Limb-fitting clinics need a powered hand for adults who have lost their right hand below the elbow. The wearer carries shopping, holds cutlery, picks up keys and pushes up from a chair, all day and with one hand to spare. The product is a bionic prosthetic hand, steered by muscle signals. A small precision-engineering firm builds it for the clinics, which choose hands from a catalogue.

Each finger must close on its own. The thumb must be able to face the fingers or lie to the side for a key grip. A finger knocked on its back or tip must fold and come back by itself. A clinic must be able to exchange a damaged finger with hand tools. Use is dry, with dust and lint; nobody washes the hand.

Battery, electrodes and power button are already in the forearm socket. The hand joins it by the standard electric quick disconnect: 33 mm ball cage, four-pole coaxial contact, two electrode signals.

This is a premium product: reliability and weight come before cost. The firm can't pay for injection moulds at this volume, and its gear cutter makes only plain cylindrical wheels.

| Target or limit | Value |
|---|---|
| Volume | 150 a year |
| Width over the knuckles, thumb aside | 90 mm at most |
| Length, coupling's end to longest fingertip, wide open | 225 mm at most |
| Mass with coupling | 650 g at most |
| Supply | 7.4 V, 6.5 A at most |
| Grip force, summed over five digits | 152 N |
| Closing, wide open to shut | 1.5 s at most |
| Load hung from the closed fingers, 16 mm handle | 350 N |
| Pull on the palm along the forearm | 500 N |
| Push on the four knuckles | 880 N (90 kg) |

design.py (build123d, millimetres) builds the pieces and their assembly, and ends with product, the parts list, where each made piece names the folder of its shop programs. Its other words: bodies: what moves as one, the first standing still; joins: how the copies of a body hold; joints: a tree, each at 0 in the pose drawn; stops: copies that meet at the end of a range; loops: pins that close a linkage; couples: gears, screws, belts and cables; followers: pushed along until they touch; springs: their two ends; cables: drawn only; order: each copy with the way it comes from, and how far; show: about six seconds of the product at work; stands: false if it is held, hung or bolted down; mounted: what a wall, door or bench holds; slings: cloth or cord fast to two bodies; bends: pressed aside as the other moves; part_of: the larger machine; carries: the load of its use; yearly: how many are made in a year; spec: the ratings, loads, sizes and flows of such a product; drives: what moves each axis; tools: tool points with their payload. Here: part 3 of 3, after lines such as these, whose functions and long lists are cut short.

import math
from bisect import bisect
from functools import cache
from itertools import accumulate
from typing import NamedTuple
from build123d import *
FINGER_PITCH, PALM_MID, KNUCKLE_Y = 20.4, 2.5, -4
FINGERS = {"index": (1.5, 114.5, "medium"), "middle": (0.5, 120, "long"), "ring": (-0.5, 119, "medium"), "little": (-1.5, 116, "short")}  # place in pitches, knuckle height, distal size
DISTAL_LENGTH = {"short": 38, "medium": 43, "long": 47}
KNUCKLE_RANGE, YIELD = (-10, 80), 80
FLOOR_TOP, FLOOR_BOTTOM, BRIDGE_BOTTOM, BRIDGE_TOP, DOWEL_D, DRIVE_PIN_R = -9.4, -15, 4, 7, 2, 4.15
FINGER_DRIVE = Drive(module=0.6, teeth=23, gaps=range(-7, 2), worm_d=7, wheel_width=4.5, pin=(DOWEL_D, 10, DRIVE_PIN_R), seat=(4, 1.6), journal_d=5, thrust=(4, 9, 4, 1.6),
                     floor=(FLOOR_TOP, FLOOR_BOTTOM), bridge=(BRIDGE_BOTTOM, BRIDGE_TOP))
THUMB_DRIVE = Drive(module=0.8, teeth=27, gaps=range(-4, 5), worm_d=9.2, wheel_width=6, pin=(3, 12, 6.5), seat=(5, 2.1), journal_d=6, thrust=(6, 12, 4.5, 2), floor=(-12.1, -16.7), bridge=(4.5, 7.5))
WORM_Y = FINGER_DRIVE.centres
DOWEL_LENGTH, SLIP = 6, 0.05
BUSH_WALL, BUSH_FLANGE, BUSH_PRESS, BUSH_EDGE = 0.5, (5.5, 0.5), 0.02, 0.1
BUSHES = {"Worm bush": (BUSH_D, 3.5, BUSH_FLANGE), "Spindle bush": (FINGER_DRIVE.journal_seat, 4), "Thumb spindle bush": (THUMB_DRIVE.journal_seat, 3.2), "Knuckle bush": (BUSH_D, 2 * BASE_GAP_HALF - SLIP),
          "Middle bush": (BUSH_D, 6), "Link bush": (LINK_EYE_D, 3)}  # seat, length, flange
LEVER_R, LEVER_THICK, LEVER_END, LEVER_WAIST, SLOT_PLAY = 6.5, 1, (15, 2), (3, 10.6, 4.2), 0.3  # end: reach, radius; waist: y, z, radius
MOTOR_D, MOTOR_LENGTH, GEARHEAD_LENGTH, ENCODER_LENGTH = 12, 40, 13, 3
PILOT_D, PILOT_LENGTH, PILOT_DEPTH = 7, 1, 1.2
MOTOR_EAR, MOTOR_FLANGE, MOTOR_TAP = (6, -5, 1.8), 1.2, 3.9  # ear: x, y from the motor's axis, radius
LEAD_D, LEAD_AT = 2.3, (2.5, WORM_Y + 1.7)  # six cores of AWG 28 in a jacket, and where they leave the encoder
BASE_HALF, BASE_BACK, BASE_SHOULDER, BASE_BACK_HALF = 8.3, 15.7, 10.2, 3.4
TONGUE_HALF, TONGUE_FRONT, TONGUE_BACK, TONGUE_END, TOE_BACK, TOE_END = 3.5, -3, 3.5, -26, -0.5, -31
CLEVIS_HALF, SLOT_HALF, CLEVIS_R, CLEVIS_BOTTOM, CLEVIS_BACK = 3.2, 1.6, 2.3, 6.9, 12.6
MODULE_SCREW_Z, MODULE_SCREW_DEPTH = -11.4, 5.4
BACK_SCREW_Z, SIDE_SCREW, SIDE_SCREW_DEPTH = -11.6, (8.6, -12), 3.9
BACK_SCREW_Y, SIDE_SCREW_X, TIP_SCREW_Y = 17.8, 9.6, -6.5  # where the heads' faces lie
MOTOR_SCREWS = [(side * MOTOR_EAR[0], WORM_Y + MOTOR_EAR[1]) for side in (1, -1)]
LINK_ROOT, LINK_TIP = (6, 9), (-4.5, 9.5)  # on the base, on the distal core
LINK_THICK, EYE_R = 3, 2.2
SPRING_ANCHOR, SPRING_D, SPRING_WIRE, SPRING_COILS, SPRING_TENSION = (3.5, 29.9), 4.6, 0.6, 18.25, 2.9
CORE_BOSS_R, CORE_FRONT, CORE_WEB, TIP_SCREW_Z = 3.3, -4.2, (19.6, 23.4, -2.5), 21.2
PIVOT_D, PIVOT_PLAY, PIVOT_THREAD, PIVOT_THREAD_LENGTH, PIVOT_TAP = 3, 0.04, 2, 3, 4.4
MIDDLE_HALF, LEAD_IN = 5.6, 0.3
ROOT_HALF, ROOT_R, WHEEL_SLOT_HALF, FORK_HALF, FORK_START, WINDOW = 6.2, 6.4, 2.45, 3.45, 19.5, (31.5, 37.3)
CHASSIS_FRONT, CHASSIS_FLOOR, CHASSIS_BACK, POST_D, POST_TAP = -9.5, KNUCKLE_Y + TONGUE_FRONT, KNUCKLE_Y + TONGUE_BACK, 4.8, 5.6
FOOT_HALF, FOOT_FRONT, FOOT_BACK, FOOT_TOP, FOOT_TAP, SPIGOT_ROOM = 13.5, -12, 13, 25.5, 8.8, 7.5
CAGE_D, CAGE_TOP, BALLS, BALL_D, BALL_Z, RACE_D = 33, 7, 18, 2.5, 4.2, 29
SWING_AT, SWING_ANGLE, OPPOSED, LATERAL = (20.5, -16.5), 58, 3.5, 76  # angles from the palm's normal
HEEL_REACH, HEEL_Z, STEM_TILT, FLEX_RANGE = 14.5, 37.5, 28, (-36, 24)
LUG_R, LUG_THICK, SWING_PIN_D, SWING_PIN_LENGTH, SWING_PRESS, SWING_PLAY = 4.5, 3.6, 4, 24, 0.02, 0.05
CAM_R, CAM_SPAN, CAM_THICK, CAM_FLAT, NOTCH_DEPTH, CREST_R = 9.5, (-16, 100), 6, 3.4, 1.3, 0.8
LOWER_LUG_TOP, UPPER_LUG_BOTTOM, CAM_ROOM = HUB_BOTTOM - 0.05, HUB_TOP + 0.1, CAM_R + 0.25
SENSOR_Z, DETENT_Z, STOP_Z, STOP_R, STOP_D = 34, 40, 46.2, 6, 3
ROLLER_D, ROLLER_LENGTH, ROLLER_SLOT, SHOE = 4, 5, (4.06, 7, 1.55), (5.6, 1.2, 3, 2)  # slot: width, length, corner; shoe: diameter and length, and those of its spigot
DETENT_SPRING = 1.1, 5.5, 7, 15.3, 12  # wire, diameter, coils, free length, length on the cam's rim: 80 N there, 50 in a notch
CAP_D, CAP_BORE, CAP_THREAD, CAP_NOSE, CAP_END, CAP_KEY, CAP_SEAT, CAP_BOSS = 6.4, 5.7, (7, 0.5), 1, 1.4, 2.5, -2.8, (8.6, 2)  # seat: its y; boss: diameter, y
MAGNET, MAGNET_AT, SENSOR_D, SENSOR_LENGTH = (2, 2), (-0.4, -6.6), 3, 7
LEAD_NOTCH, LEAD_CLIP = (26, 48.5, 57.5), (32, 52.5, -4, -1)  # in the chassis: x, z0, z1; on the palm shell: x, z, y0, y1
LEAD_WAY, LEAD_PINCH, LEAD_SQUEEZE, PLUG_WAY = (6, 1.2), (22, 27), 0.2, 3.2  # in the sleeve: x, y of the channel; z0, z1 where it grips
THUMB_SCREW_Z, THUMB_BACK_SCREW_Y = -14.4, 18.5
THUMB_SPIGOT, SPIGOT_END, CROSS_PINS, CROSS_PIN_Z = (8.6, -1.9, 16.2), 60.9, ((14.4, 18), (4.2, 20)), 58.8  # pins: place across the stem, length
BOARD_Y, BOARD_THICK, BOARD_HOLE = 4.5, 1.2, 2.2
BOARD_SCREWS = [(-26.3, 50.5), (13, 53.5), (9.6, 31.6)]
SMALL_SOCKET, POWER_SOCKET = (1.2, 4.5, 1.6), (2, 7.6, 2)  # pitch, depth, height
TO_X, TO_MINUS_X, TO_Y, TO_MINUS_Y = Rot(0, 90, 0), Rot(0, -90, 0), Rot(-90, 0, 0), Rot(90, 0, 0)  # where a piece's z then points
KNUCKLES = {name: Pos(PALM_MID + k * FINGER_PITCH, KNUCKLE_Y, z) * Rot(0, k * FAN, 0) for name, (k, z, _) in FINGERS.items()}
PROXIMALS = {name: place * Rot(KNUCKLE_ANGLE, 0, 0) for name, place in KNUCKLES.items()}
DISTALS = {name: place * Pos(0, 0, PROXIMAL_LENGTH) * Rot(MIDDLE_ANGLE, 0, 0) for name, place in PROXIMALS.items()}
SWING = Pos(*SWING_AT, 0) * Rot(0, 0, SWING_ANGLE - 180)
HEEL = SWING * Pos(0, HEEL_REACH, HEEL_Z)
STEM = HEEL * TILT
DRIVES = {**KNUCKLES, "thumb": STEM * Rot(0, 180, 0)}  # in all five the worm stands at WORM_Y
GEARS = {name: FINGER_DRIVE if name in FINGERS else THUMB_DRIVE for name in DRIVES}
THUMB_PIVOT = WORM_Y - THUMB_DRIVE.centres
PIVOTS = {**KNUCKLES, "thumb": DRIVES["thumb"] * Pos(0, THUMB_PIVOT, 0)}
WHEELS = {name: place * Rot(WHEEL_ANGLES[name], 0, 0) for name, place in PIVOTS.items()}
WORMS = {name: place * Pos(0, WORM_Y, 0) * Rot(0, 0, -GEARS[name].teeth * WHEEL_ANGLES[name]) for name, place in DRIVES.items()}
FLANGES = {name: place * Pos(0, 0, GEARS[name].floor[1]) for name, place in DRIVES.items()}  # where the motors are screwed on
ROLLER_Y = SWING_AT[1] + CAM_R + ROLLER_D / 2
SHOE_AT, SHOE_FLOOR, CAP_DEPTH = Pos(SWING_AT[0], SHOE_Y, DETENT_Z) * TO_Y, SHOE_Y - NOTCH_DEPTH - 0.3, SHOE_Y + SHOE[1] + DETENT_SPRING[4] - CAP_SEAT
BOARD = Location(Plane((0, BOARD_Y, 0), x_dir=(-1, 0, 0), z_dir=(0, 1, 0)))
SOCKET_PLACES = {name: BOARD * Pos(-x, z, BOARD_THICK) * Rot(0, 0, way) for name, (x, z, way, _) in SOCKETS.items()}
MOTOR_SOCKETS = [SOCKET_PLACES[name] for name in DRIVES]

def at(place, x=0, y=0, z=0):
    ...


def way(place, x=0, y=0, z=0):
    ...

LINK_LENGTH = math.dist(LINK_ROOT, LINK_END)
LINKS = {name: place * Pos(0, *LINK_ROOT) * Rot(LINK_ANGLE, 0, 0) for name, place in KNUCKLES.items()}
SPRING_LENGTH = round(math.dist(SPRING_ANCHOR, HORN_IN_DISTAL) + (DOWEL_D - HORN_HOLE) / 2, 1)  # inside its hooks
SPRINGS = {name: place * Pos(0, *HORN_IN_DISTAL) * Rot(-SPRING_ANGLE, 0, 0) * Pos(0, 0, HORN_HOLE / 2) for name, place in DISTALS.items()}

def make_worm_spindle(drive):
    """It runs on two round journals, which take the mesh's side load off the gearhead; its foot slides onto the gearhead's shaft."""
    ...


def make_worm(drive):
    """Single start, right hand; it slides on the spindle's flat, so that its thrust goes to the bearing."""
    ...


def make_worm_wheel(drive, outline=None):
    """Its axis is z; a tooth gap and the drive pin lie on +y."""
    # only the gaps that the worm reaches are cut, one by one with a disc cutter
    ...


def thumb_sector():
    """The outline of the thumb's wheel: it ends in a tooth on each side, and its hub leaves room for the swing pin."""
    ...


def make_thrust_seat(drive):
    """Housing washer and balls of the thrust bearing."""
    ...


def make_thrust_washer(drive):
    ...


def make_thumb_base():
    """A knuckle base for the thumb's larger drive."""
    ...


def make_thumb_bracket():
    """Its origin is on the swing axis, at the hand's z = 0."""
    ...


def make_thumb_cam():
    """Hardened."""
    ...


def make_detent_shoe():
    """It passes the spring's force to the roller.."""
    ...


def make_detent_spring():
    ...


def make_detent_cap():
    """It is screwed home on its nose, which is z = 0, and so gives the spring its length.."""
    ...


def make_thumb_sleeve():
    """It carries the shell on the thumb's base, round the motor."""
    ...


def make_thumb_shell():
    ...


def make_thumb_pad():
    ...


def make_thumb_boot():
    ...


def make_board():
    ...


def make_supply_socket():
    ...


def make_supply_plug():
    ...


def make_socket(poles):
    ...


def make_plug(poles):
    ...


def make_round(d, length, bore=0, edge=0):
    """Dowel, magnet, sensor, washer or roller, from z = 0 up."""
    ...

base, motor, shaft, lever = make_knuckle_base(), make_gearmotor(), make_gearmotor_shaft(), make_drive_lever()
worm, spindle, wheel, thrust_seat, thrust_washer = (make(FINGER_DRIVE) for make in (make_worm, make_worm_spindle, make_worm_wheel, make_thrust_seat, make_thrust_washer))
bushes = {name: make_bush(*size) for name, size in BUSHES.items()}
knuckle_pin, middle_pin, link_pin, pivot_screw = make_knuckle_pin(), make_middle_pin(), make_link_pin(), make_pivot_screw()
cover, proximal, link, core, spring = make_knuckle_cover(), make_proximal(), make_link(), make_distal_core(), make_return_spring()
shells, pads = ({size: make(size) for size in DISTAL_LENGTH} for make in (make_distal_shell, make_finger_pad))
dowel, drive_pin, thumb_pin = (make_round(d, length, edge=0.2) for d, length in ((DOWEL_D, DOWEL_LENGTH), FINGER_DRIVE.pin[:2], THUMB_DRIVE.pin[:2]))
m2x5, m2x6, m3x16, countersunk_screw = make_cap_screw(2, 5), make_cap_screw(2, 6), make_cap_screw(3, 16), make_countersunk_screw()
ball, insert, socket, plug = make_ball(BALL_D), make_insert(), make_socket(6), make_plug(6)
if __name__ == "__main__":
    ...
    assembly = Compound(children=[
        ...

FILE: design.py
        *[p * Pos(0, 0, GEARS[n].floor[1]) * shaft for n, p in WORMS.items()],  # Gearmotor shaft
        *[p * Pos(*spot, -MOTOR_FLANGE) * Rot(180, 0, 0) * countersunk_screw for spot in MOTOR_SCREWS for p in FLANGES.values()],  # Motor screw
        *[WORMS[n] * spindle for n in FINGERS],  # Worm spindle
        *[WORMS[n] * worm for n in FINGERS],  # Worm
        *[p * Pos(0, WORM_Y, FLOOR_TOP) * thrust_seat for p in KNUCKLES.values()],  # Thrust bearing
        *[p * Pos(0, WORM_Y, FINGER_DRIVE.worm_ends[0]) * thrust_washer for p in KNUCKLES.values()],  # Thrust washer
        *[p * Pos(0, WORM_Y, GEARS[n].bridge[0] - BUSH_FLANGE[1]) * bushes["Worm bush"] for n, p in DRIVES.items()],  # Worm bush
        *[FLANGES[n] * Pos(0, WORM_Y, PILOT_DEPTH) * bushes["Spindle bush"] for n in FINGERS],  # Spindle bush
        *[p * Pos(BUSHES["Knuckle bush"][1] / 2, 0, 0) * TO_MINUS_X * bushes["Knuckle bush"] for p in WHEELS.values()],  # Knuckle bush
        *[WHEELS[n] * TO_X * wheel for n in FINGERS],  # Worm wheel
        *[WHEELS[n] * Pos(-FINGER_DRIVE.pin[1] / 2, DRIVE_PIN_R, 0) * TO_X * drive_pin for n in FINGERS],  # Drive pin
        *[p * Pos(BASE_HALF, 0, 0) * TO_X * knuckle_pin for p in PIVOTS.values()],  # Knuckle pin
        *[p * Pos(-BASE_HALF, 0, 0) * TO_MINUS_X * pivot_screw for p in PIVOTS.values()],  # Pivot screw
        *[p * Pos(MIDDLE_HALF, 0, 0) * TO_X * pivot_screw for p in DISTALS.values()],  # Pivot screw
        *[p * Pos(0, CHASSIS_FRONT - KNUCKLE_Y, MODULE_SCREW_Z) * TO_MINUS_Y * m2x6 for p in KNUCKLES.values()],  # Module screw
        DRIVES["thumb"] * Pos(0, TONGUE_FRONT - 2, THUMB_SCREW_Z) * TO_MINUS_Y * m2x6,  # Module screw-5
        *[p * cover for p in KNUCKLES.values()],  # Knuckle cover
        *[p * Pos(0, BACK_SCREW_Y, BACK_SCREW_Z) * TO_Y * countersunk_screw for p in KNUCKLES.values()],  # Cover screw
        DRIVES["thumb"] * Pos(0, THUMB_BACK_SCREW_Y, THUMB_SCREW_Z) * TO_Y * countersunk_screw,  # Cover screw-5
        *[p * Pos(SIDE_SCREW_X, *SIDE_SCREW) * TO_X * countersunk_screw for p in KNUCKLES.values()],  # Cover screw
        DRIVES["thumb"] * Pos(SIDE_SCREW_X, SIDE_SCREW[0], THUMB_SCREW_Z) * TO_X * countersunk_screw,  # Cover screw-10
        *[p * proximal for p in PROXIMALS.values()],  # Proximal segment
        *[p * Pos(x, 0, 0) * lever for x in (FORK_HALF - LEVER_THICK, -FORK_HALF) for p in PROXIMALS.values()],  # Drive lever
        *[p * Pos(-MIDDLE_HALF, 0, 0) * TO_MINUS_X * middle_pin for p in DISTALS.values()],  # Middle pin
        *[p * link for p in LINKS.values()],  # Link
        *[p * Pos(LINK_THICK / 2, 0, z) * TO_MINUS_X * bushes["Link bush"] for z in (0, LINK_LENGTH) for p in LINKS.values()],  # Link bush
        *[p * Pos(CLEVIS_HALF, *LINK_ROOT) * TO_X * link_pin for p in KNUCKLES.values()],  # Link pin
        *[p * Pos(CLEVIS_HALF, *LINK_TIP) * TO_X * link_pin for p in DISTALS.values()],  # Link pin
        *[p * core for p in DISTALS.values()],  # Distal core
        *[p * Pos(BUSHES["Middle bush"][1] / 2, 0, 0) * TO_MINUS_X * bushes["Middle bush"] for p in DISTALS.values()],  # Middle bush
        *[p * Pos(-DOWEL_LENGTH / 2, *SPRING_ANCHOR) * TO_X * dowel for p in DISTALS.values()],  # Spring anchor
        *[p * spring for p in SPRINGS.values()],  # Return spring
        *[DISTALS[n] * shells["medium"] for n in ("index", "ring")],  # Distal shell medium
        DISTALS["middle"] * shells["long"],  # Distal shell long-1
        DISTALS["little"] * shells["short"],  # Distal shell short-1
        *[DISTALS[n] * pads["medium"] for n in ("index", "ring")],  # Finger pad medium
        DISTALS["middle"] * pads["long"],  # Finger pad long-1
        DISTALS["little"] * pads["short"],  # Finger pad short-1
        *[p * Pos(0, TIP_SCREW_Y, TIP_SCREW_Z) * TO_MINUS_Y * countersunk_screw for p in DISTALS.values()],  # Tip screw
        DRIVES["thumb"] * make_thumb_base(),  # Thumb base-1
        WORMS["thumb"] * make_worm_spindle(THUMB_DRIVE),  # Thumb spindle-1
        WORMS["thumb"] * make_worm(THUMB_DRIVE),  # Thumb worm-1
        DRIVES["thumb"] * Pos(0, WORM_Y, THUMB_DRIVE.floor[0]) * make_thrust_seat(THUMB_DRIVE),  # Thumb thrust bearing-1
        DRIVES["thumb"] * Pos(0, WORM_Y, THUMB_DRIVE.worm_ends[0]) * make_thrust_washer(THUMB_DRIVE),  # Thumb thrust washer-1
        FLANGES["thumb"] * Pos(0, WORM_Y, PILOT_DEPTH) * bushes["Thumb spindle bush"],  # Thumb spindle bush-1
        WHEELS["thumb"] * TO_X * make_worm_wheel(THUMB_DRIVE, thumb_sector()),  # Thumb wheel-1
        WHEELS["thumb"] * Pos(-THUMB_DRIVE.pin[1] / 2, THUMB_DRIVE.pin[2], 0) * TO_X * thumb_pin,  # Thumb drive pin-1
        SWING * make_thumb_bracket(),  # Thumb bracket-1
        SWING * Pos(0, 0, DETENT_Z) * make_thumb_cam(),  # Thumb cam-1
        Pos(*SWING_AT, LOWER_LUG_TOP - LUG_THICK) * make_round(SWING_PIN_D, SWING_PIN_LENGTH, edge=0.4),  # Swing pin-1
        Pos(SWING_AT[0], SWING_AT[1] + STOP_R + 0.6, STOP_Z) * TO_Y * make_round(STOP_D, 10, edge=0.3),  # Stop pin-1
        Pos(SWING_AT[0], ROLLER_Y, DETENT_Z - ROLLER_LENGTH / 2) * make_round(ROLLER_D, ROLLER_LENGTH, edge=0.3),  # Detent roller-1
        SHOE_AT * make_detent_shoe(),  # Detent shoe-1
        SHOE_AT * Pos(0, 0, SHOE[1]) * make_detent_spring(),  # Detent spring-1
        Pos(SWING_AT[0], CAP_SEAT, DETENT_Z) * TO_Y * make_detent_cap(),  # Detent cap-1
        SWING * Pos(*MAGNET_AT, SENSOR_Z) * TO_MINUS_Y * make_round(*MAGNET, edge=0.15),  # Magnet-1
        Pos(SWING_AT[0], SWING_AT[1] + CAM_ROOM, SENSOR_Z) * TO_Y * make_round(SENSOR_D, SENSOR_LENGTH, edge=0.2),  # Thumb sensor-1
        STEM * make_thumb_sleeve(),  # Thumb sleeve-1
        HEEL * make_thumb_shell(),  # Thumb shell-1
        HEEL * make_thumb_pad(),  # Thumb pad-1
        STEM * Pos(-CROSS_PINS[0][1] / 2, CROSS_PINS[0][0], CROSS_PIN_Z) * TO_X * make_round(DOWEL_D, CROSS_PINS[0][1], edge=0.2),  # Outer cross pin-1
        STEM * Pos(-CROSS_PINS[1][1] / 2, CROSS_PINS[1][0], CROSS_PIN_Z) * TO_X * make_round(DOWEL_D, CROSS_PINS[1][1], edge=0.2),  # Inner cross pin-1
        Location() * make_thumb_boot(),  # Thumb boot-1
        BOARD * make_board(),  # Control board-1
        *[Pos(x, BOARD_Y + BOARD_THICK, z) * TO_Y * m2x5 for x, z in BOARD_SCREWS],  # Board screw
        *[p * socket for p in MOTOR_SOCKETS],  # Motor socket
        *[p * plug for p in MOTOR_SOCKETS],  # Motor plug
        SOCKET_PLACES["wrist"] * make_supply_socket(),  # Supply socket-1
        SOCKET_PLACES["wrist"] * make_supply_plug(),  # Supply plug-1
        SOCKET_PLACES["sensor"] * make_socket(3),  # Sensor socket-1
        SOCKET_PLACES["sensor"] * make_plug(3),  # Sensor plug-1
    ])


# ---------------------------------------------------------------- product
def made(folder, material, finish, **more):
    return {"folder": folder, "material": material, "finish": finish, **more}


def thread(male, d, pitch, start, end):
    return {"male": male, "d": d, "pitch": pitch, "from": start, "to": end}


def copies(number, *names):
    return [f"{name}-{number}" for name in names]


def put(names, direction=None, travel=20):
    return {"put": names if isinstance(names, list) else [names], **({"from": direction, "travel": travel} if direction else {})}


def hinge(name, on, moves, place, **more):
    return {"name": name, "type": "hinge", "on": on, "moves": moves, "at": at(place), "axis": way(place, x=1), **more}


def mouth(name, pole=0):
    """Where a lead enters its plug."""
    pitch, depth, _ = POWER_SOCKET if name == "wrist" else SMALL_SOCKET
    return ["palm", at(SOCKET_PLACES[name], pole * pitch, depth / 2 + (name == "wrist"), 1.35 if name in DRIVES else 1), way(SOCKET_PLACES[name], y=-1)]


BLACK, RUBBER, ANODISED, DARK_STEEL = "#232325 paint", "#1d1d1f rubber", "#26262a anodised aluminium", "blackened steel"
GEAR_STEEL, BRONZE = "case-hardening steel 16MnCr5", "phosphor bronze"
WRIST_UNIT = "electric quick-disconnect wrist plug with detent, 33 mm ball cage, 4-pole coaxial socket 7 A"
GEARMOTOR = "coreless DC motor 12 mm, 7.4 V, 18500 rpm, 2.4 ohm, with flanged 64:1 gearhead and two-channel magnetic encoder"
THRUST_BEARINGS = {"Thrust": "thrust ball bearing F4-9M 4x9x4", "Thumb thrust": "thrust ball bearing F6-12M 6x12x4.5"}
CONNECTORS = {"Motor": "Molex Pico-EZmate 6-pole connector, keyed, 2.5 A", "Sensor": "Molex Pico-EZmate 3-pole connector, keyed, 2.5 A", "Supply": "Molex Pico-Lock 4-pole connector, 2 mm pitch, side entry, keyed, 6.5 A"}
COUNTERSUNK = {"bought": "countersunk screw ISO 14581 M1.6x4 with locking patch", "material": "stainless steel 304", "finish": DARK_STEEL, "threads": [thread(True, 1.6, 0.35, [0, 0, -1], [0, 0, -4])]}

pieces = {
    "Chassis": made("chassis", "aluminium 7075-T6", ANODISED, threads=[thread(False, *CAP_THREAD, [SWING_AT[0], CAP_BOSS[1], DETENT_Z], [SWING_AT[0], CAP_SEAT, DETENT_Z])]),
    "Wrist ring": made("wrist_ring", "aluminium 6061-T6", "aluminium"),
    "Palm shell": made("palm_shell", "PA12", BLACK),
    "Palm skin": made("palm_skin", "rubber NBR", RUBBER),
    "Back plate": made("back_plate", "PA12", BLACK),
    "Knuckle base": made("knuckle_base", "aluminium 7075-T6", ANODISED),
    "Worm": made("worm", GEAR_STEEL, DARK_STEEL),
    "Worm spindle": made("worm_spindle", GEAR_STEEL, "steel"),
    "Worm wheel": made("worm_wheel", BRONZE, "bronze"),
    **{name: made(name.lower().replace(" ", "_"), BRONZE, "bronze") for name in BUSHES},
    "Knuckle pin": made("knuckle_pin", "alloy steel 42CrMo4", "nickel steel", threads=[thread(False, PIVOT_THREAD, 0.4, [0, 0, -2 * BASE_HALF], [0, 0, PIVOT_TAP - 2 * BASE_HALF])]),
    "Middle pin": made("middle_pin", "alloy steel 42CrMo4", "nickel steel", threads=[thread(False, PIVOT_THREAD, 0.4, [0, 0, -2 * MIDDLE_HALF], [0, 0, PIVOT_TAP - 2 * MIDDLE_HALF])]),
    "Link pin": made("link_pin", "stainless steel 304", DARK_STEEL, set=True),
    "Knuckle cover": made("knuckle_cover", "PA12", BLACK),
    "Proximal segment": made("proximal_segment", "aluminium Scalmalloy", ANODISED),  # printed; its heels and eyes carry the wearer on a closed fist
    "Drive lever": made("drive_lever", BRONZE, "bronze"),
    "Link": made("link", "aluminium 7075-T6", "aluminium"),
    "Distal core": made("distal_core", "aluminium 7075-T6", "#55565a anodised aluminium"),
    "Return spring": made("return_spring", "spring steel", "steel"),
    **{f"Distal shell {size}": made(f"distal_shell_{size}", "PA12", BLACK) for size in DISTAL_LENGTH},
    **{f"Finger pad {size}": made(f"finger_pad_{size}", "rubber NBR", RUBBER) for size in DISTAL_LENGTH},
    "Thumb base": made("thumb_base", "aluminium 7075-T6", ANODISED),
    "Thumb worm": made("thumb_worm", GEAR_STEEL, DARK_STEEL),
    "Thumb spindle": made("thumb_spindle", GEAR_STEEL, "steel"),
    "Thumb wheel": made("thumb_wheel", BRONZE, "bronze"),
    "Thumb bracket": made("thumb_bracket", "aluminium 7075-T6", ANODISED),
    "Thumb cam": made("thumb_cam", GEAR_STEEL, DARK_STEEL),
    "Detent shoe": made("detent_shoe", BRONZE, "bronze"),
    "Detent spring": made("detent_spring", "spring steel", "steel"),
    "Detent cap": made("detent_cap", "stainless steel 303", "stainless steel", threads=[thread(True, *CAP_THREAD, [0, 0, CAP_NOSE], [0, 0, CAP_BOSS[1] - CAP_SEAT])]),
    "Thumb sleeve": made("thumb_sleeve", "PA12", BLACK),
    "Thumb shell": made("thumb_shell", "PA12", BLACK),
    "Thumb pad": made("thumb_pad", "rubber NBR", RUBBER),
    "Thumb boot": made("thumb_boot", "rubber CR", RUBBER),
    "Control board": made("control_board", "FR4", "green"),
    "Ball cage": {"bought": WRIST_UNIT, "material": "alloy steel 42CrMo4", "finish": DARK_STEEL},
    "Wrist ball": {"bought": WRIST_UNIT, "material": "stainless steel 420", "finish": "chrome"},
    "Wrist plug": {"bought": WRIST_UNIT, "material": "stainless steel 304", "finish": "stainless steel"},
    "Detent ring": {"bought": WRIST_UNIT, "material": "stainless steel 420", "finish": DARK_STEEL},
    "Coaxial socket": {"bought": WRIST_UNIT, "material": "PBT-GF30", "finish": "black plastic", "grams": 3},
    "Gearmotor": {"bought": GEARMOTOR, "finish": "steel", "grams": 23},
    "Gearmotor shaft": {"bought": GEARMOTOR, "finish": "steel", "grams": 0.8},
    **{f"{name} {half}": {"bought": kind, "material": "bearing steel 100Cr6", "finish": "steel"} for name, kind in THRUST_BEARINGS.items() for half in ("bearing", "washer")},
    "Detent roller": {"bought": f"hardened and ground cylindrical roller {ROLLER_D}x{ROLLER_LENGTH}", "material": "bearing steel 100Cr6", "finish": "steel"},
    "Thumb sensor": {"bought": "Hall switch probe 3 x 7, 3.3 V", "finish": "black plastic", "grams": 0.2},
    **{f"{name} {half}": {"bought": kind, "finish": finish, "grams": 0.1} for name, kind in CONNECTORS.items() for half, finish in (("socket", "white plastic"), ("plug", "black plastic"))},
    "Magnet": {"bought": "MAGNET 2x2"},
    "Swing pin": {"bought": f"ISO2338 4x{SWING_PIN_LENGTH}"},
    **{name: {"bought": f"hardened and ground dowel pin ISO 8734 {d}m6x{length}", "material": "bearing steel 100Cr6", "finish": "steel"}
       for name, (d, length, *_) in (("Drive pin", FINGER_DRIVE.pin), ("Thumb drive pin", THUMB_DRIVE.pin), ("Spring anchor", (DOWEL_D, DOWEL_LENGTH)))},
    **{name: {"bought": f"coiled spring pin ISO 8750 {STOP_D if name == 'Stop pin' else DOWEL_D}x{length}", "material": "stainless steel 420", "finish": "stainless steel"}
       for name, length in (("Stop pin", 10), ("Outer cross pin", CROSS_PINS[0][1]), ("Inner cross pin", CROSS_PINS[1][1]))},
    "Insert": {"bought": "INSERT M2x3"},
    # the cap screws go in with removable thread-locker, and all M2 ones take the same key
    "Wrist screw": {"bought": "ISO4762 M3x16"},
    "Shell screw": {"bought": "ISO4762 M2x5"},
    "Board screw": {"bought": "ISO4762 M2x5"},
    "Plate screw": {"bought": "ISO4762 M2x6", "finish": DARK_STEEL},
    "Module screw": {"bought": "ISO4762 M2x6", "finish": DARK_STEEL},
    "Pivot screw": {"bought": "slotted cheese head screw ISO 1207 M2x3 with locking patch", "material": "stainless steel 304", "finish": "stainless steel", "threads": [thread(True, PIVOT_THREAD, 0.4, [0, 0, 0], [0, 0, -PIVOT_THREAD_LENGTH])]},
    "Motor screw": COUNTERSUNK,
    "Cover screw": COUNTERSUNK,
    "Tip screw": COUNTERSUNK,
}

WRIST_BALLS = [f"Wrist ball-{k + 1}" for k in range(BALLS)]
TIPS = {"index": "medium-1", "middle": "long-1", "ring": "medium-2", "little": "short-1"}
bodies = {"coupling": ["Ball cage-1", *WRIST_BALLS],
          "palm": [*copies(1, "Wrist plug", "Detent ring", "Coaxial socket", "Wrist ring", "Chassis", "Palm shell", "Palm skin", "Back plate", "Thumb boot", "Swing pin", "Stop pin", "Detent cap", "Detent spring", "Thumb sensor",
                           "Control board", "Supply socket", "Supply plug", "Sensor socket", "Sensor plug"),
                   *(c for k in (1, 2, 3) for c in copies(k, "Wrist screw", "Insert", "Shell screw", "Board screw")), *(f"Plate screw-{k}" for k in range(1, 5)), *(c for k in range(1, 6) for c in copies(k, "Motor socket", "Motor plug"))],
          "thumb bracket": [*copies(1, "Thumb bracket", "Thumb cam", "Magnet", "Thumb wheel", "Thumb drive pin"), "Knuckle bush-5"],
          "thumb": copies(1, "Thumb sleeve", "Thumb shell", "Thumb pad", "Outer cross pin", "Inner cross pin"),
          "detent": copies(1, "Detent roller", "Detent shoe")}
joins = [["Palm skin-1", "Palm shell-1", "glue"],  # but for its upper lip, which rolls down to bare the module screws of index and little finger
         *(["Thumb boot-1", part, "glue"] for part in ("Palm shell-1", "Palm skin-1")),  # by its flange; the bead of its cuff lies in the sleeve's groove, and is prised out for service
         ["Thumb drive pin-1", "Thumb bracket-1", "glue"], ["Thumb cam-1", "Thumb bracket-1", "glue"],
         ["Coaxial socket-1", "Wrist plug-1", "press"], ["Thumb pad-1", "Thumb shell-1", "glue"], ["Magnet-1", "Thumb bracket-1", "glue"], ["Thumb sensor-1", "Chassis-1", "glue"],
         ["Swing pin-1", "Chassis-1", "press"], ["Stop pin-1", "Chassis-1", "press"], ["Outer cross pin-1", "Thumb shell-1", "press"], ["Inner cross pin-1", "Thumb shell-1", "press"],
         *([f"Insert-{k}", "Palm shell-1", "press"] for k in (1, 2, 3)),  # knurled, and melted in
         *([socket, "Control board-1", "solder"] for socket in ("Supply socket-1", "Sensor socket-1", *(f"Motor socket-{k}" for k in range(1, 6))))]
joints = [{"name": "wrist", "type": "hinge", "on": "coupling", "moves": "palm", "at": [0, 0, BALL_Z], "axis": [0, 0, 1], "holds_by": ["Ball cage-1", "Wrist plug-1"]},
          # the roller holds 650 N mm in a notch without friction and about 1000 with it, 15 N across the pad of the opened thumb; it presses on the cam's crests with 1300 MPa
          {"name": "thumb swing", "type": "hinge", "on": "palm", "moves": "thumb bracket", "at": [*SWING_AT, DETENT_Z], "axis": [0, 0, 1], "range": [OPPOSED - SWING_ANGLE, LATERAL - SWING_ANGLE], "holds_by": ["Detent roller-1", "Thumb cam-1"]},
          {"name": "detent", "type": "slide", "on": "palm", "moves": "detent", "at": [SWING_AT[0], ROLLER_Y, DETENT_Z], "axis": [0, -1, 0], "range": [0, NOTCH_DEPTH]},
          hinge("thumb", "thumb bracket", "thumb", STEM * Pos(0, THUMB_PIVOT, 0), range=list(FLEX_RANGE))]
stops = [{"joint": "thumb swing", "at": end - SWING_ANGLE, "between": ["Thumb bracket-1", "Stop pin-1"]} for end in (OPPOSED, LATERAL)]
stops.append({"joint": "thumb", "at": FLEX_RANGE[0], "between": ["Thumb base-1", "Thumb bracket-1"]})
springs = [{"copy": "Detent spring-1", "from": ["detent", at(SHOE_AT, z=SHOE[1])], "to": ["palm", at(SHOE_AT, z=SHOE[1] + DETENT_SPRING[4])]}]
loops, couples, drives, cables, modules, digits = [], [], [], [], [], []

for k, (name, place) in enumerate(DRIVES.items(), 1):
    carrier, right, left, back, up, down = "palm" if name in FINGERS else "thumb", way(place, x=1), way(place, x=-1), way(place, y=1), way(place, z=1), way(place, z=-1)
    base, bush, bearing, washer, worm, spindle, wheel, pin = (
        copies(k, "Knuckle base", "Spindle bush", "Thrust bearing", "Thrust washer", "Worm", "Worm spindle", "Worm wheel", "Drive pin") if name in FINGERS else
        copies(1, "Thumb base", "Thumb spindle bush", "Thumb thrust bearing", "Thumb thrust washer", "Thumb worm", "Thumb spindle", "Thumb wheel", "Thumb drive pin"))
    bodies[carrier] += [base, bush, bearing, *copies(k, "Gearmotor", "Motor screw", "Worm bush", "Knuckle pin", "Pivot screw", "Module screw", "Cover screw"), *copies(k + 5, "Cover screw", "Motor screw")]
    bodies[f"{name} worm"] = [worm, spindle, washer, f"Gearmotor shaft-{k}"]
    joins += [*([part, base, "press"] for part in (bush, *copies(k, "Worm bush", "Knuckle pin"))), [f"Knuckle bush-{k}", wheel, "press"], [pin, wheel, "glue"]]
    joints.append({"name": f"{name} worm", "type": "hinge", "on": carrier, "moves": f"{name} worm", "at": at(place, 0, WORM_Y, 0), "axis": up})
    couples.append({"follows": f"{name} worm", "drive": name, "ratio": -GEARS[name].teeth, "between": [worm, wheel]})
    # the thumb's 64 x 27 give 43 N on its pad
    # there is no brake: the worm, with 5 degrees of lead, locks itself, and at rest the bridge shorts the motor
    rated, peak, speed = (0.7, 2.5, 75) if name in FINGERS else (0.8, 2.9, 64)
    drives.append({"joint": name, "by": copies(k, "Gearmotor", "Gearmotor shaft"), "rated": rated, "peak": peak, "speed": speed, "brake": True})
    drive = [put(base), put(f"Worm bush-{k}", down, 25), put(bush, down, 8), put([bearing, washer], back, 15), put(worm, back, 15),
             put(spindle, down, 25), put(copies(k, "Gearmotor", "Gearmotor shaft"), down, 20), put([f"Motor screw-{k}", f"Motor screw-{k + 5}"], down, 8)]
    pivot, cover_screws = [put(f"Knuckle pin-{k}", right, 22), put(f"Pivot screw-{k}", left, 8)], [put(f"Cover screw-{k}", back, 8), put(f"Cover screw-{k + 5}", right, 8)]
    if name not in FINGERS:
        digits += [{"group": "bracket", "steps": [put("Thumb bracket-1"), put(["Thumb cam-1", "Magnet-1"], way(SWING, y=-1), 15), put(wheel, way(SWING, y=1), 20), put(["Knuckle bush-5", pin], right, 15)]},
                   {"group": "thumb tip", "steps": [put("Thumb shell-1"), put("Thumb pad-1", way(HEEL, y=-1), 15)]},
                   {"group": "thumb module", "steps": [*drive, put("@bracket", way(place, y=-1), 25), *pivot, put("Thumb sleeve-1", down, 60), put("Module screw-5", way(place, y=-1), 8), *cover_screws,
                                                       put("@thumb tip", down, 20), put(copies(1, "Outer cross pin", "Inner cross pin"), right, 25)]}]
        continue
    shell, pad, distal = f"Distal shell {TIPS[name]}", f"Finger pad {TIPS[name]}", DISTALS[name]
    bodies["palm"] += copies(k, "Knuckle cover", "Link pin")
    bodies |= {f"{name} wheel": copies(k, "Worm wheel", "Drive pin", "Knuckle bush"), f"{name} link": [*copies(k, "Link", "Link bush"), f"Link bush-{k + 4}"],
               f"{name} proximal": [*copies(k, "Proximal segment", "Drive lever", "Middle pin"), f"Drive lever-{k + 4}", f"Pivot screw-{k + 5}"],
               f"{name} distal": [*copies(k, "Distal core", "Middle bush", "Spring anchor", "Return spring", "Tip screw"), f"Link pin-{k + 4}", shell, pad]}
    joins += [[pad, shell, "glue"], [f"Link pin-{k}", base, "stake"], [f"Middle pin-{k}", f"Proximal segment-{k}", "press"], *([f"Link bush-{n}", f"Link-{k}", "press"] for n in (k, k + 4)),
              *([f"Drive lever-{n}", f"Proximal segment-{k}", "glue"] for n in (k, k + 4)),
              [f"Middle bush-{k}", f"Distal core-{k}", "press"], [f"Spring anchor-{k}", f"Distal core-{k}", "glue"], [f"Link pin-{k + 4}", f"Distal core-{k}", "stake"]]
    joints += [hinge(name, "palm", f"{name} wheel", place, range=list(KNUCKLE_RANGE), after={f"{name} yield": 0}), hinge(f"{name} yield", f"{name} wheel", f"{name} proximal", place, range=[0, YIELD], after={name: 0}),
               hinge(f"{name} tip", f"{name} proximal", f"{name} distal", distal), hinge(f"{name} link", "palm", f"{name} link", LINKS[name])]
    stops += [{"joint": f"{name} yield", "at": end, "between": copies(k, "Drive lever", "Drive pin")} for end in (0, YIELD)]
    stops.append({"joint": name, "at": KNUCKLE_RANGE[0], "between": copies(k, "Drive pin", "Knuckle base")})  # each digit is homed on its open stop, at a third of the current
    loops.append({"between": [f"{name} link", f"{name} distal"], "at": at(distal, 0, *LINK_TIP), "axis": right})
    springs.append({"copy": f"Return spring-{k}", "from": [f"{name} link", at(SPRINGS[name])], "to": [f"{name} distal", at(SPRINGS[name], z=SPRING_LENGTH)]})
    digits += [{"group": f"{name} link", "steps": [put(f"Link-{k}"), put([f"Link bush-{k}", f"Link bush-{k + 4}"], right, 6)]},
               {"group": f"{name} core", "steps": [put(f"Distal core-{k}"), put(f"Middle bush-{k}", right, 10), put(f"@{name} link", way(distal, y=-1), 15), put(f"Link pin-{k + 4}", right, 10),
                                                   put(f"Return spring-{k}", way(distal, y=1), 10), put(f"Spring anchor-{k}", right, 10)]},
               {"group": f"{name} tip", "steps": [put(shell), put(pad, way(distal, y=-1), 12)]},
               {"group": f"{name} finger", "steps": [put(f"Proximal segment-{k}"), put([f"Drive lever-{k}", f"Drive lever-{k + 4}"], way(PROXIMALS[name], 0, 1, -1), 30),
                                                     put(f"Worm wheel-{k}", way(PROXIMALS[name], 0, 1, -0.5), 20), put(copies(k, "Knuckle bush", "Drive pin"), right, 16),
                                                     put(f"@{name} core", way(PROXIMALS[name], 0, -0.6, 0.8), 45), put(f"Middle pin-{k}", left, 16), put(f"Pivot screw-{k + 5}", right, 8), put(f"@{name} tip", way(distal, z=1), 30), put(f"Tip screw-{k}", way(distal, y=-1), 8)]},
               {"group": f"{name} module", "steps": [*drive, put(f"@{name} finger", way(place, y=-1), 30), put(f"Link pin-{k}", right, 15), put(f"Knuckle cover-{k}", back, 25), *cover_screws, *pivot]}]
    modules += [put(f"@{name} module", up, 50), put(f"Module screw-{k}", [0, -1, 0], 15)]

# The socket's 7.4 V lithium battery (6.5 A at most, with its own protection) and its two electrodes come through the coaxial socket and the four-wire wrist lead to J6; the socket's button cuts the supply.
# VBAT, 7.4 V, behind the 6.3 A fuse F1: five MOSFET bridges with their gate drivers U4 to U8. A comparator of U1 on each shunt chops at 1.65 A; all five stalled draw 4.7 A, and U1 keeps the sum under 6 A at any charge.
# +3V3, 0.1 A from the 0.5 A buck converter U2, which loses 0.05 W: microcontroller U1, radio U3 and the thumb's Hall switch (three-wire lead to J7).
# ENCODERS, 3.3 V through Q21: the five encoders. U1 cuts it while the worms stand still, and keeps their counts.
# Each digit's round six-wire lead (2.5 A) carries both motor poles, 3.3 V, ground and the encoder's two channels: index J1, middle J2, ring J3, little J4, thumb J5.
LEAD = {"d": LEAD_D, "finish": "grey plastic"}
LEAD_ENDS = {name: [at(place, *LEAD_AT, -MOTOR_LENGTH), way(place, z=-1)] for name, place in FLANGES.items()}
ARCHES = {"index": [([x, 8.8, 52.4], [-1, 0, 0]) for x in (26, 19.4)], "middle": [], "ring": [([-8.3, 9.5, 54.6], [-0.6, 0, -1])], "little": [([-22.6, 8.8, 53.2], [0, 0, -1])]}  # slack to lift a plug
cables += [{**LEAD, "through": [["palm", *point] for point in (LEAD_ENDS[name], *ARCHES[name])] + [mouth(name)]} for name in FINGERS]
cables += [{"d": 1.1, "finish": f"{colour} plastic", "through": [["palm", [-1.2 * k, 1.2, FOOT_TOP], [0, 0.3, 1]], ["palm", [-1.4 * k, 6, FOOT_TOP + 4.5], [0, 1, 0.2]], ["palm", [-POWER_SOCKET[0] * k, 14, 42], [0, 0, 1]],
                                                                 ["palm", [-POWER_SOCKET[0] * k, 10.4, 46.5], [0, -1, 0]], mouth("wrist", k)]}
           for k, colour in ((1.5, "red"), (0.5, "black"), (-0.5, "white"), (-1.5, "yellow"))]
cables += [{"d": 0.6, "finish": f"{colour} plastic", "through": [["palm", [SWING_AT[0], SWING_AT[1] + CAM_ROOM + SENSOR_LENGTH, SENSOR_Z + k * 0.8], [0, 1, 0]],
                                                                 ["palm", [19.3, 4.9 + k * 0.6, 34.6 + k * 0.8], [-0.45, 0.7, 0.55]], mouth("sensor", k)]}
           for k, colour in ((-1, "red"), (0, "black"), (1, "yellow"))]
# The thumb's lead turns in the thumb's tip and runs down the sleeve. Between its two grips it makes a loop over the swing pin: 60 mm of it span 49 at most. No bend is tighter than three diameters.
BEND, LOOP_Z, LEAD_TOP = 3 * LEAD_D, 53.7, MOTOR_LENGTH - THUMB_DRIVE.floor[1]
TURN = Vector(-LEAD_AT[0], LEAD_AT[1], LEAD_TOP), Vector(*LEAD_WAY, LEAD_TOP)
IN_THUMB = [((TURN[0] + TURN[1]) / 2 + (0, 0, BEND), TURN[1] - TURN[0]), (TURN[1], (0, 0, -1)), ((*LEAD_WAY, LEAD_PINCH[0]), (0, 0, -1)), ((LEAD_WAY[0], -2.5, 15.9), (0, -1.9, -1))]
LOOP = [*(([SWING_AT[0] + u, SWING_AT[1] - 1.4 + v, LOOP_Z], [v, -u, 0]) for u, v in ((0, -BEND), (-BEND, 0), (0, BEND))), ([LEAD_CLIP[0] - BEND, LEAD_CLIP[2] - BEND, LOOP_Z], [1, 0, 0]),
        *(([LEAD_CLIP[0], y, LEAD_CLIP[1]], [0, 1, 0]) for y in LEAD_CLIP[2:])]
cables += [{**LEAD, "through": [["thumb", *LEAD_ENDS["thumb"]], *(["thumb", at(STEM, *spot), way(STEM, *along)] for spot, along in IN_THUMB), *(["palm", *point] for point in LOOP), mouth("thumb")]}]

numbered = lambda name, count: [f"{name}-{k + 1}" for k in range(count)]
order = [*digits,
         {"group": "palm shell", "steps": [put("Palm shell-1"), put(numbered("Insert", 3), [0, 1, 0], 6)]},
         {"group": "board", "steps": [put("Control board-1"), put([*numbered("Motor socket", 5), "Supply socket-1", "Sensor socket-1"], [0, 1, 0], 5)]},
         put("Chassis-1"), put("@palm shell", [0, -1, 0], 40), put(numbered("Shell screw", 3), [0, 1, 0], 15), *modules,
         put("@thumb module", way(SWING, y=1), 40), put("Swing pin-1", [0, 0, -1], 35),
         put(["Stop pin-1", "Thumb sensor-1"], [0, 1, 0], 20), *(put(part, [0, 1, 0], 20) for part in copies(1, "Detent roller", "Detent shoe", "Detent spring", "Detent cap")),
         put("Thumb boot-1", way(STEM, z=1), 110), put("Palm skin-1", [0, -1, 0], 30),  # the boot's flange is bonded to the shell; then the skin is drawn over the thumb and bonded onto both
         put("Wrist ring-1", [0, 0, -1], 10), put([*copies(1, "Wrist plug", "Detent ring", "Coaxial socket", "Ball cage"), *WRIST_BALLS], [0, 0, -1], 10), put(numbered("Wrist screw", 3), [0, 0, -1], 30),
         put("@board", [0, 1, 0], 20), put(numbered("Board screw", 3), [0, 1, 0], 15), put("Supply plug-1", way(SOCKET_PLACES["wrist"], y=1), 7), put([*numbered("Motor plug", 5), "Sensor plug-1"], [0, 1, 0], 10),
         put("Back plate-1", [0, 1, 0], 30), put(numbered("Plate screw", 4), [0, 1, 0], 15)]

HOOK = 20  # a handle of 16 mm that lies against the palm hangs so far from the knuckles
loads = [{"on": f"Proximal segment-{k}", "newtons": 350 / 4, "way": way(place, y=1), "at": at(place, 0, -8.7, HOOK)} for k, place in enumerate(PROXIMALS.values(), 1)]
loads += [{"on": f"Knuckle cover-{k}", "newtons": 880 / 4, "way": [0, 0, -1], "at": at(place, 0, 11, 11)} for k, place in enumerate(KNUCKLES.values(), 1)]
loads += [{"on": f"Distal shell {TIPS[name]}", "newtons": 152 / 5, "way": way(place, y=1), "at": at(place, 0, -5, 30)} for name, place in DISTALS.items()]
loads += [{"on": "Thumb shell-1", "newtons": 152 / 2, "way": way(HEEL, y=1), "at": at(HEEL, 0, 26.4, 70)}]

grip = lambda *angles, knock=0, swing=SWING_ANGLE: {**dict(zip(DRIVES, angles)), **{f"{name} yield": knock for name in FINGERS}, "thumb swing": swing - SWING_ANGLE}
product = {
    "name": "Right", "yearly": 150, "pieces": pieces, "bodies": bodies, "joins": joins, "joints": joints, "stops": stops, "loops": loops, "couples": couples, "springs": springs,
    "followers": [{"joint": "detent", "between": ["Detent roller-1", "Thumb cam-1"], "toward": 1}],
    "slings": [["Thumb boot-1", "palm", "thumb"]],  # chloroprene of 40 Shore A: opposed and wide open, the pleat of its web pulls out; no side of it stretches by more than 5%
    "bends": [["Thumb boot-1", part] for part in copies(1, "Thumb bracket", "Thumb wheel", "Thumb drive pin")],
    "drives": drives, "cables": cables, "order": order,
    "tools": [{"on": f"Proximal segment-{k}", "at": at(place, 0, -8.7, HOOK), "payload_kg": 35 / 4} for k, place in enumerate(PROXIMALS.values(), 1)],
    "show": [{"move": grip(78, 78, 78, 78, -15), "seconds": 1.2}, {"move": grip(0, 0, 0, 0, -25), "seconds": 1.1}, {"move": grip(0, 0, 0, 0, -25, swing=OPPOSED), "seconds": 0.6},
             {"move": grip(33.5, 35, 75, 75, -2, swing=OPPOSED), "seconds": 1.1}, {"move": grip(0, 0, 0, 0, -25, swing=OPPOSED), "seconds": 1.1}, {"move": grip(0, 0, 0, 0, 0), "seconds": 0.6},
             {"move": grip(0, 0, 0, 0, 0, knock=35), "seconds": 0.3}, {"move": grip(0, 0, 0, 0, 0), "seconds": 0.3}],
    "stands": False, "mounted": ["Ball cage-1"], "part_of": "myoelectric arm prosthesis",
    "carries": [{"on": ["Chassis-1"], "newtons": 500, "way": [0, 0, 1]}],
    "spec": {"grams": 620, "volts": 7.4, "loads": loads},
}
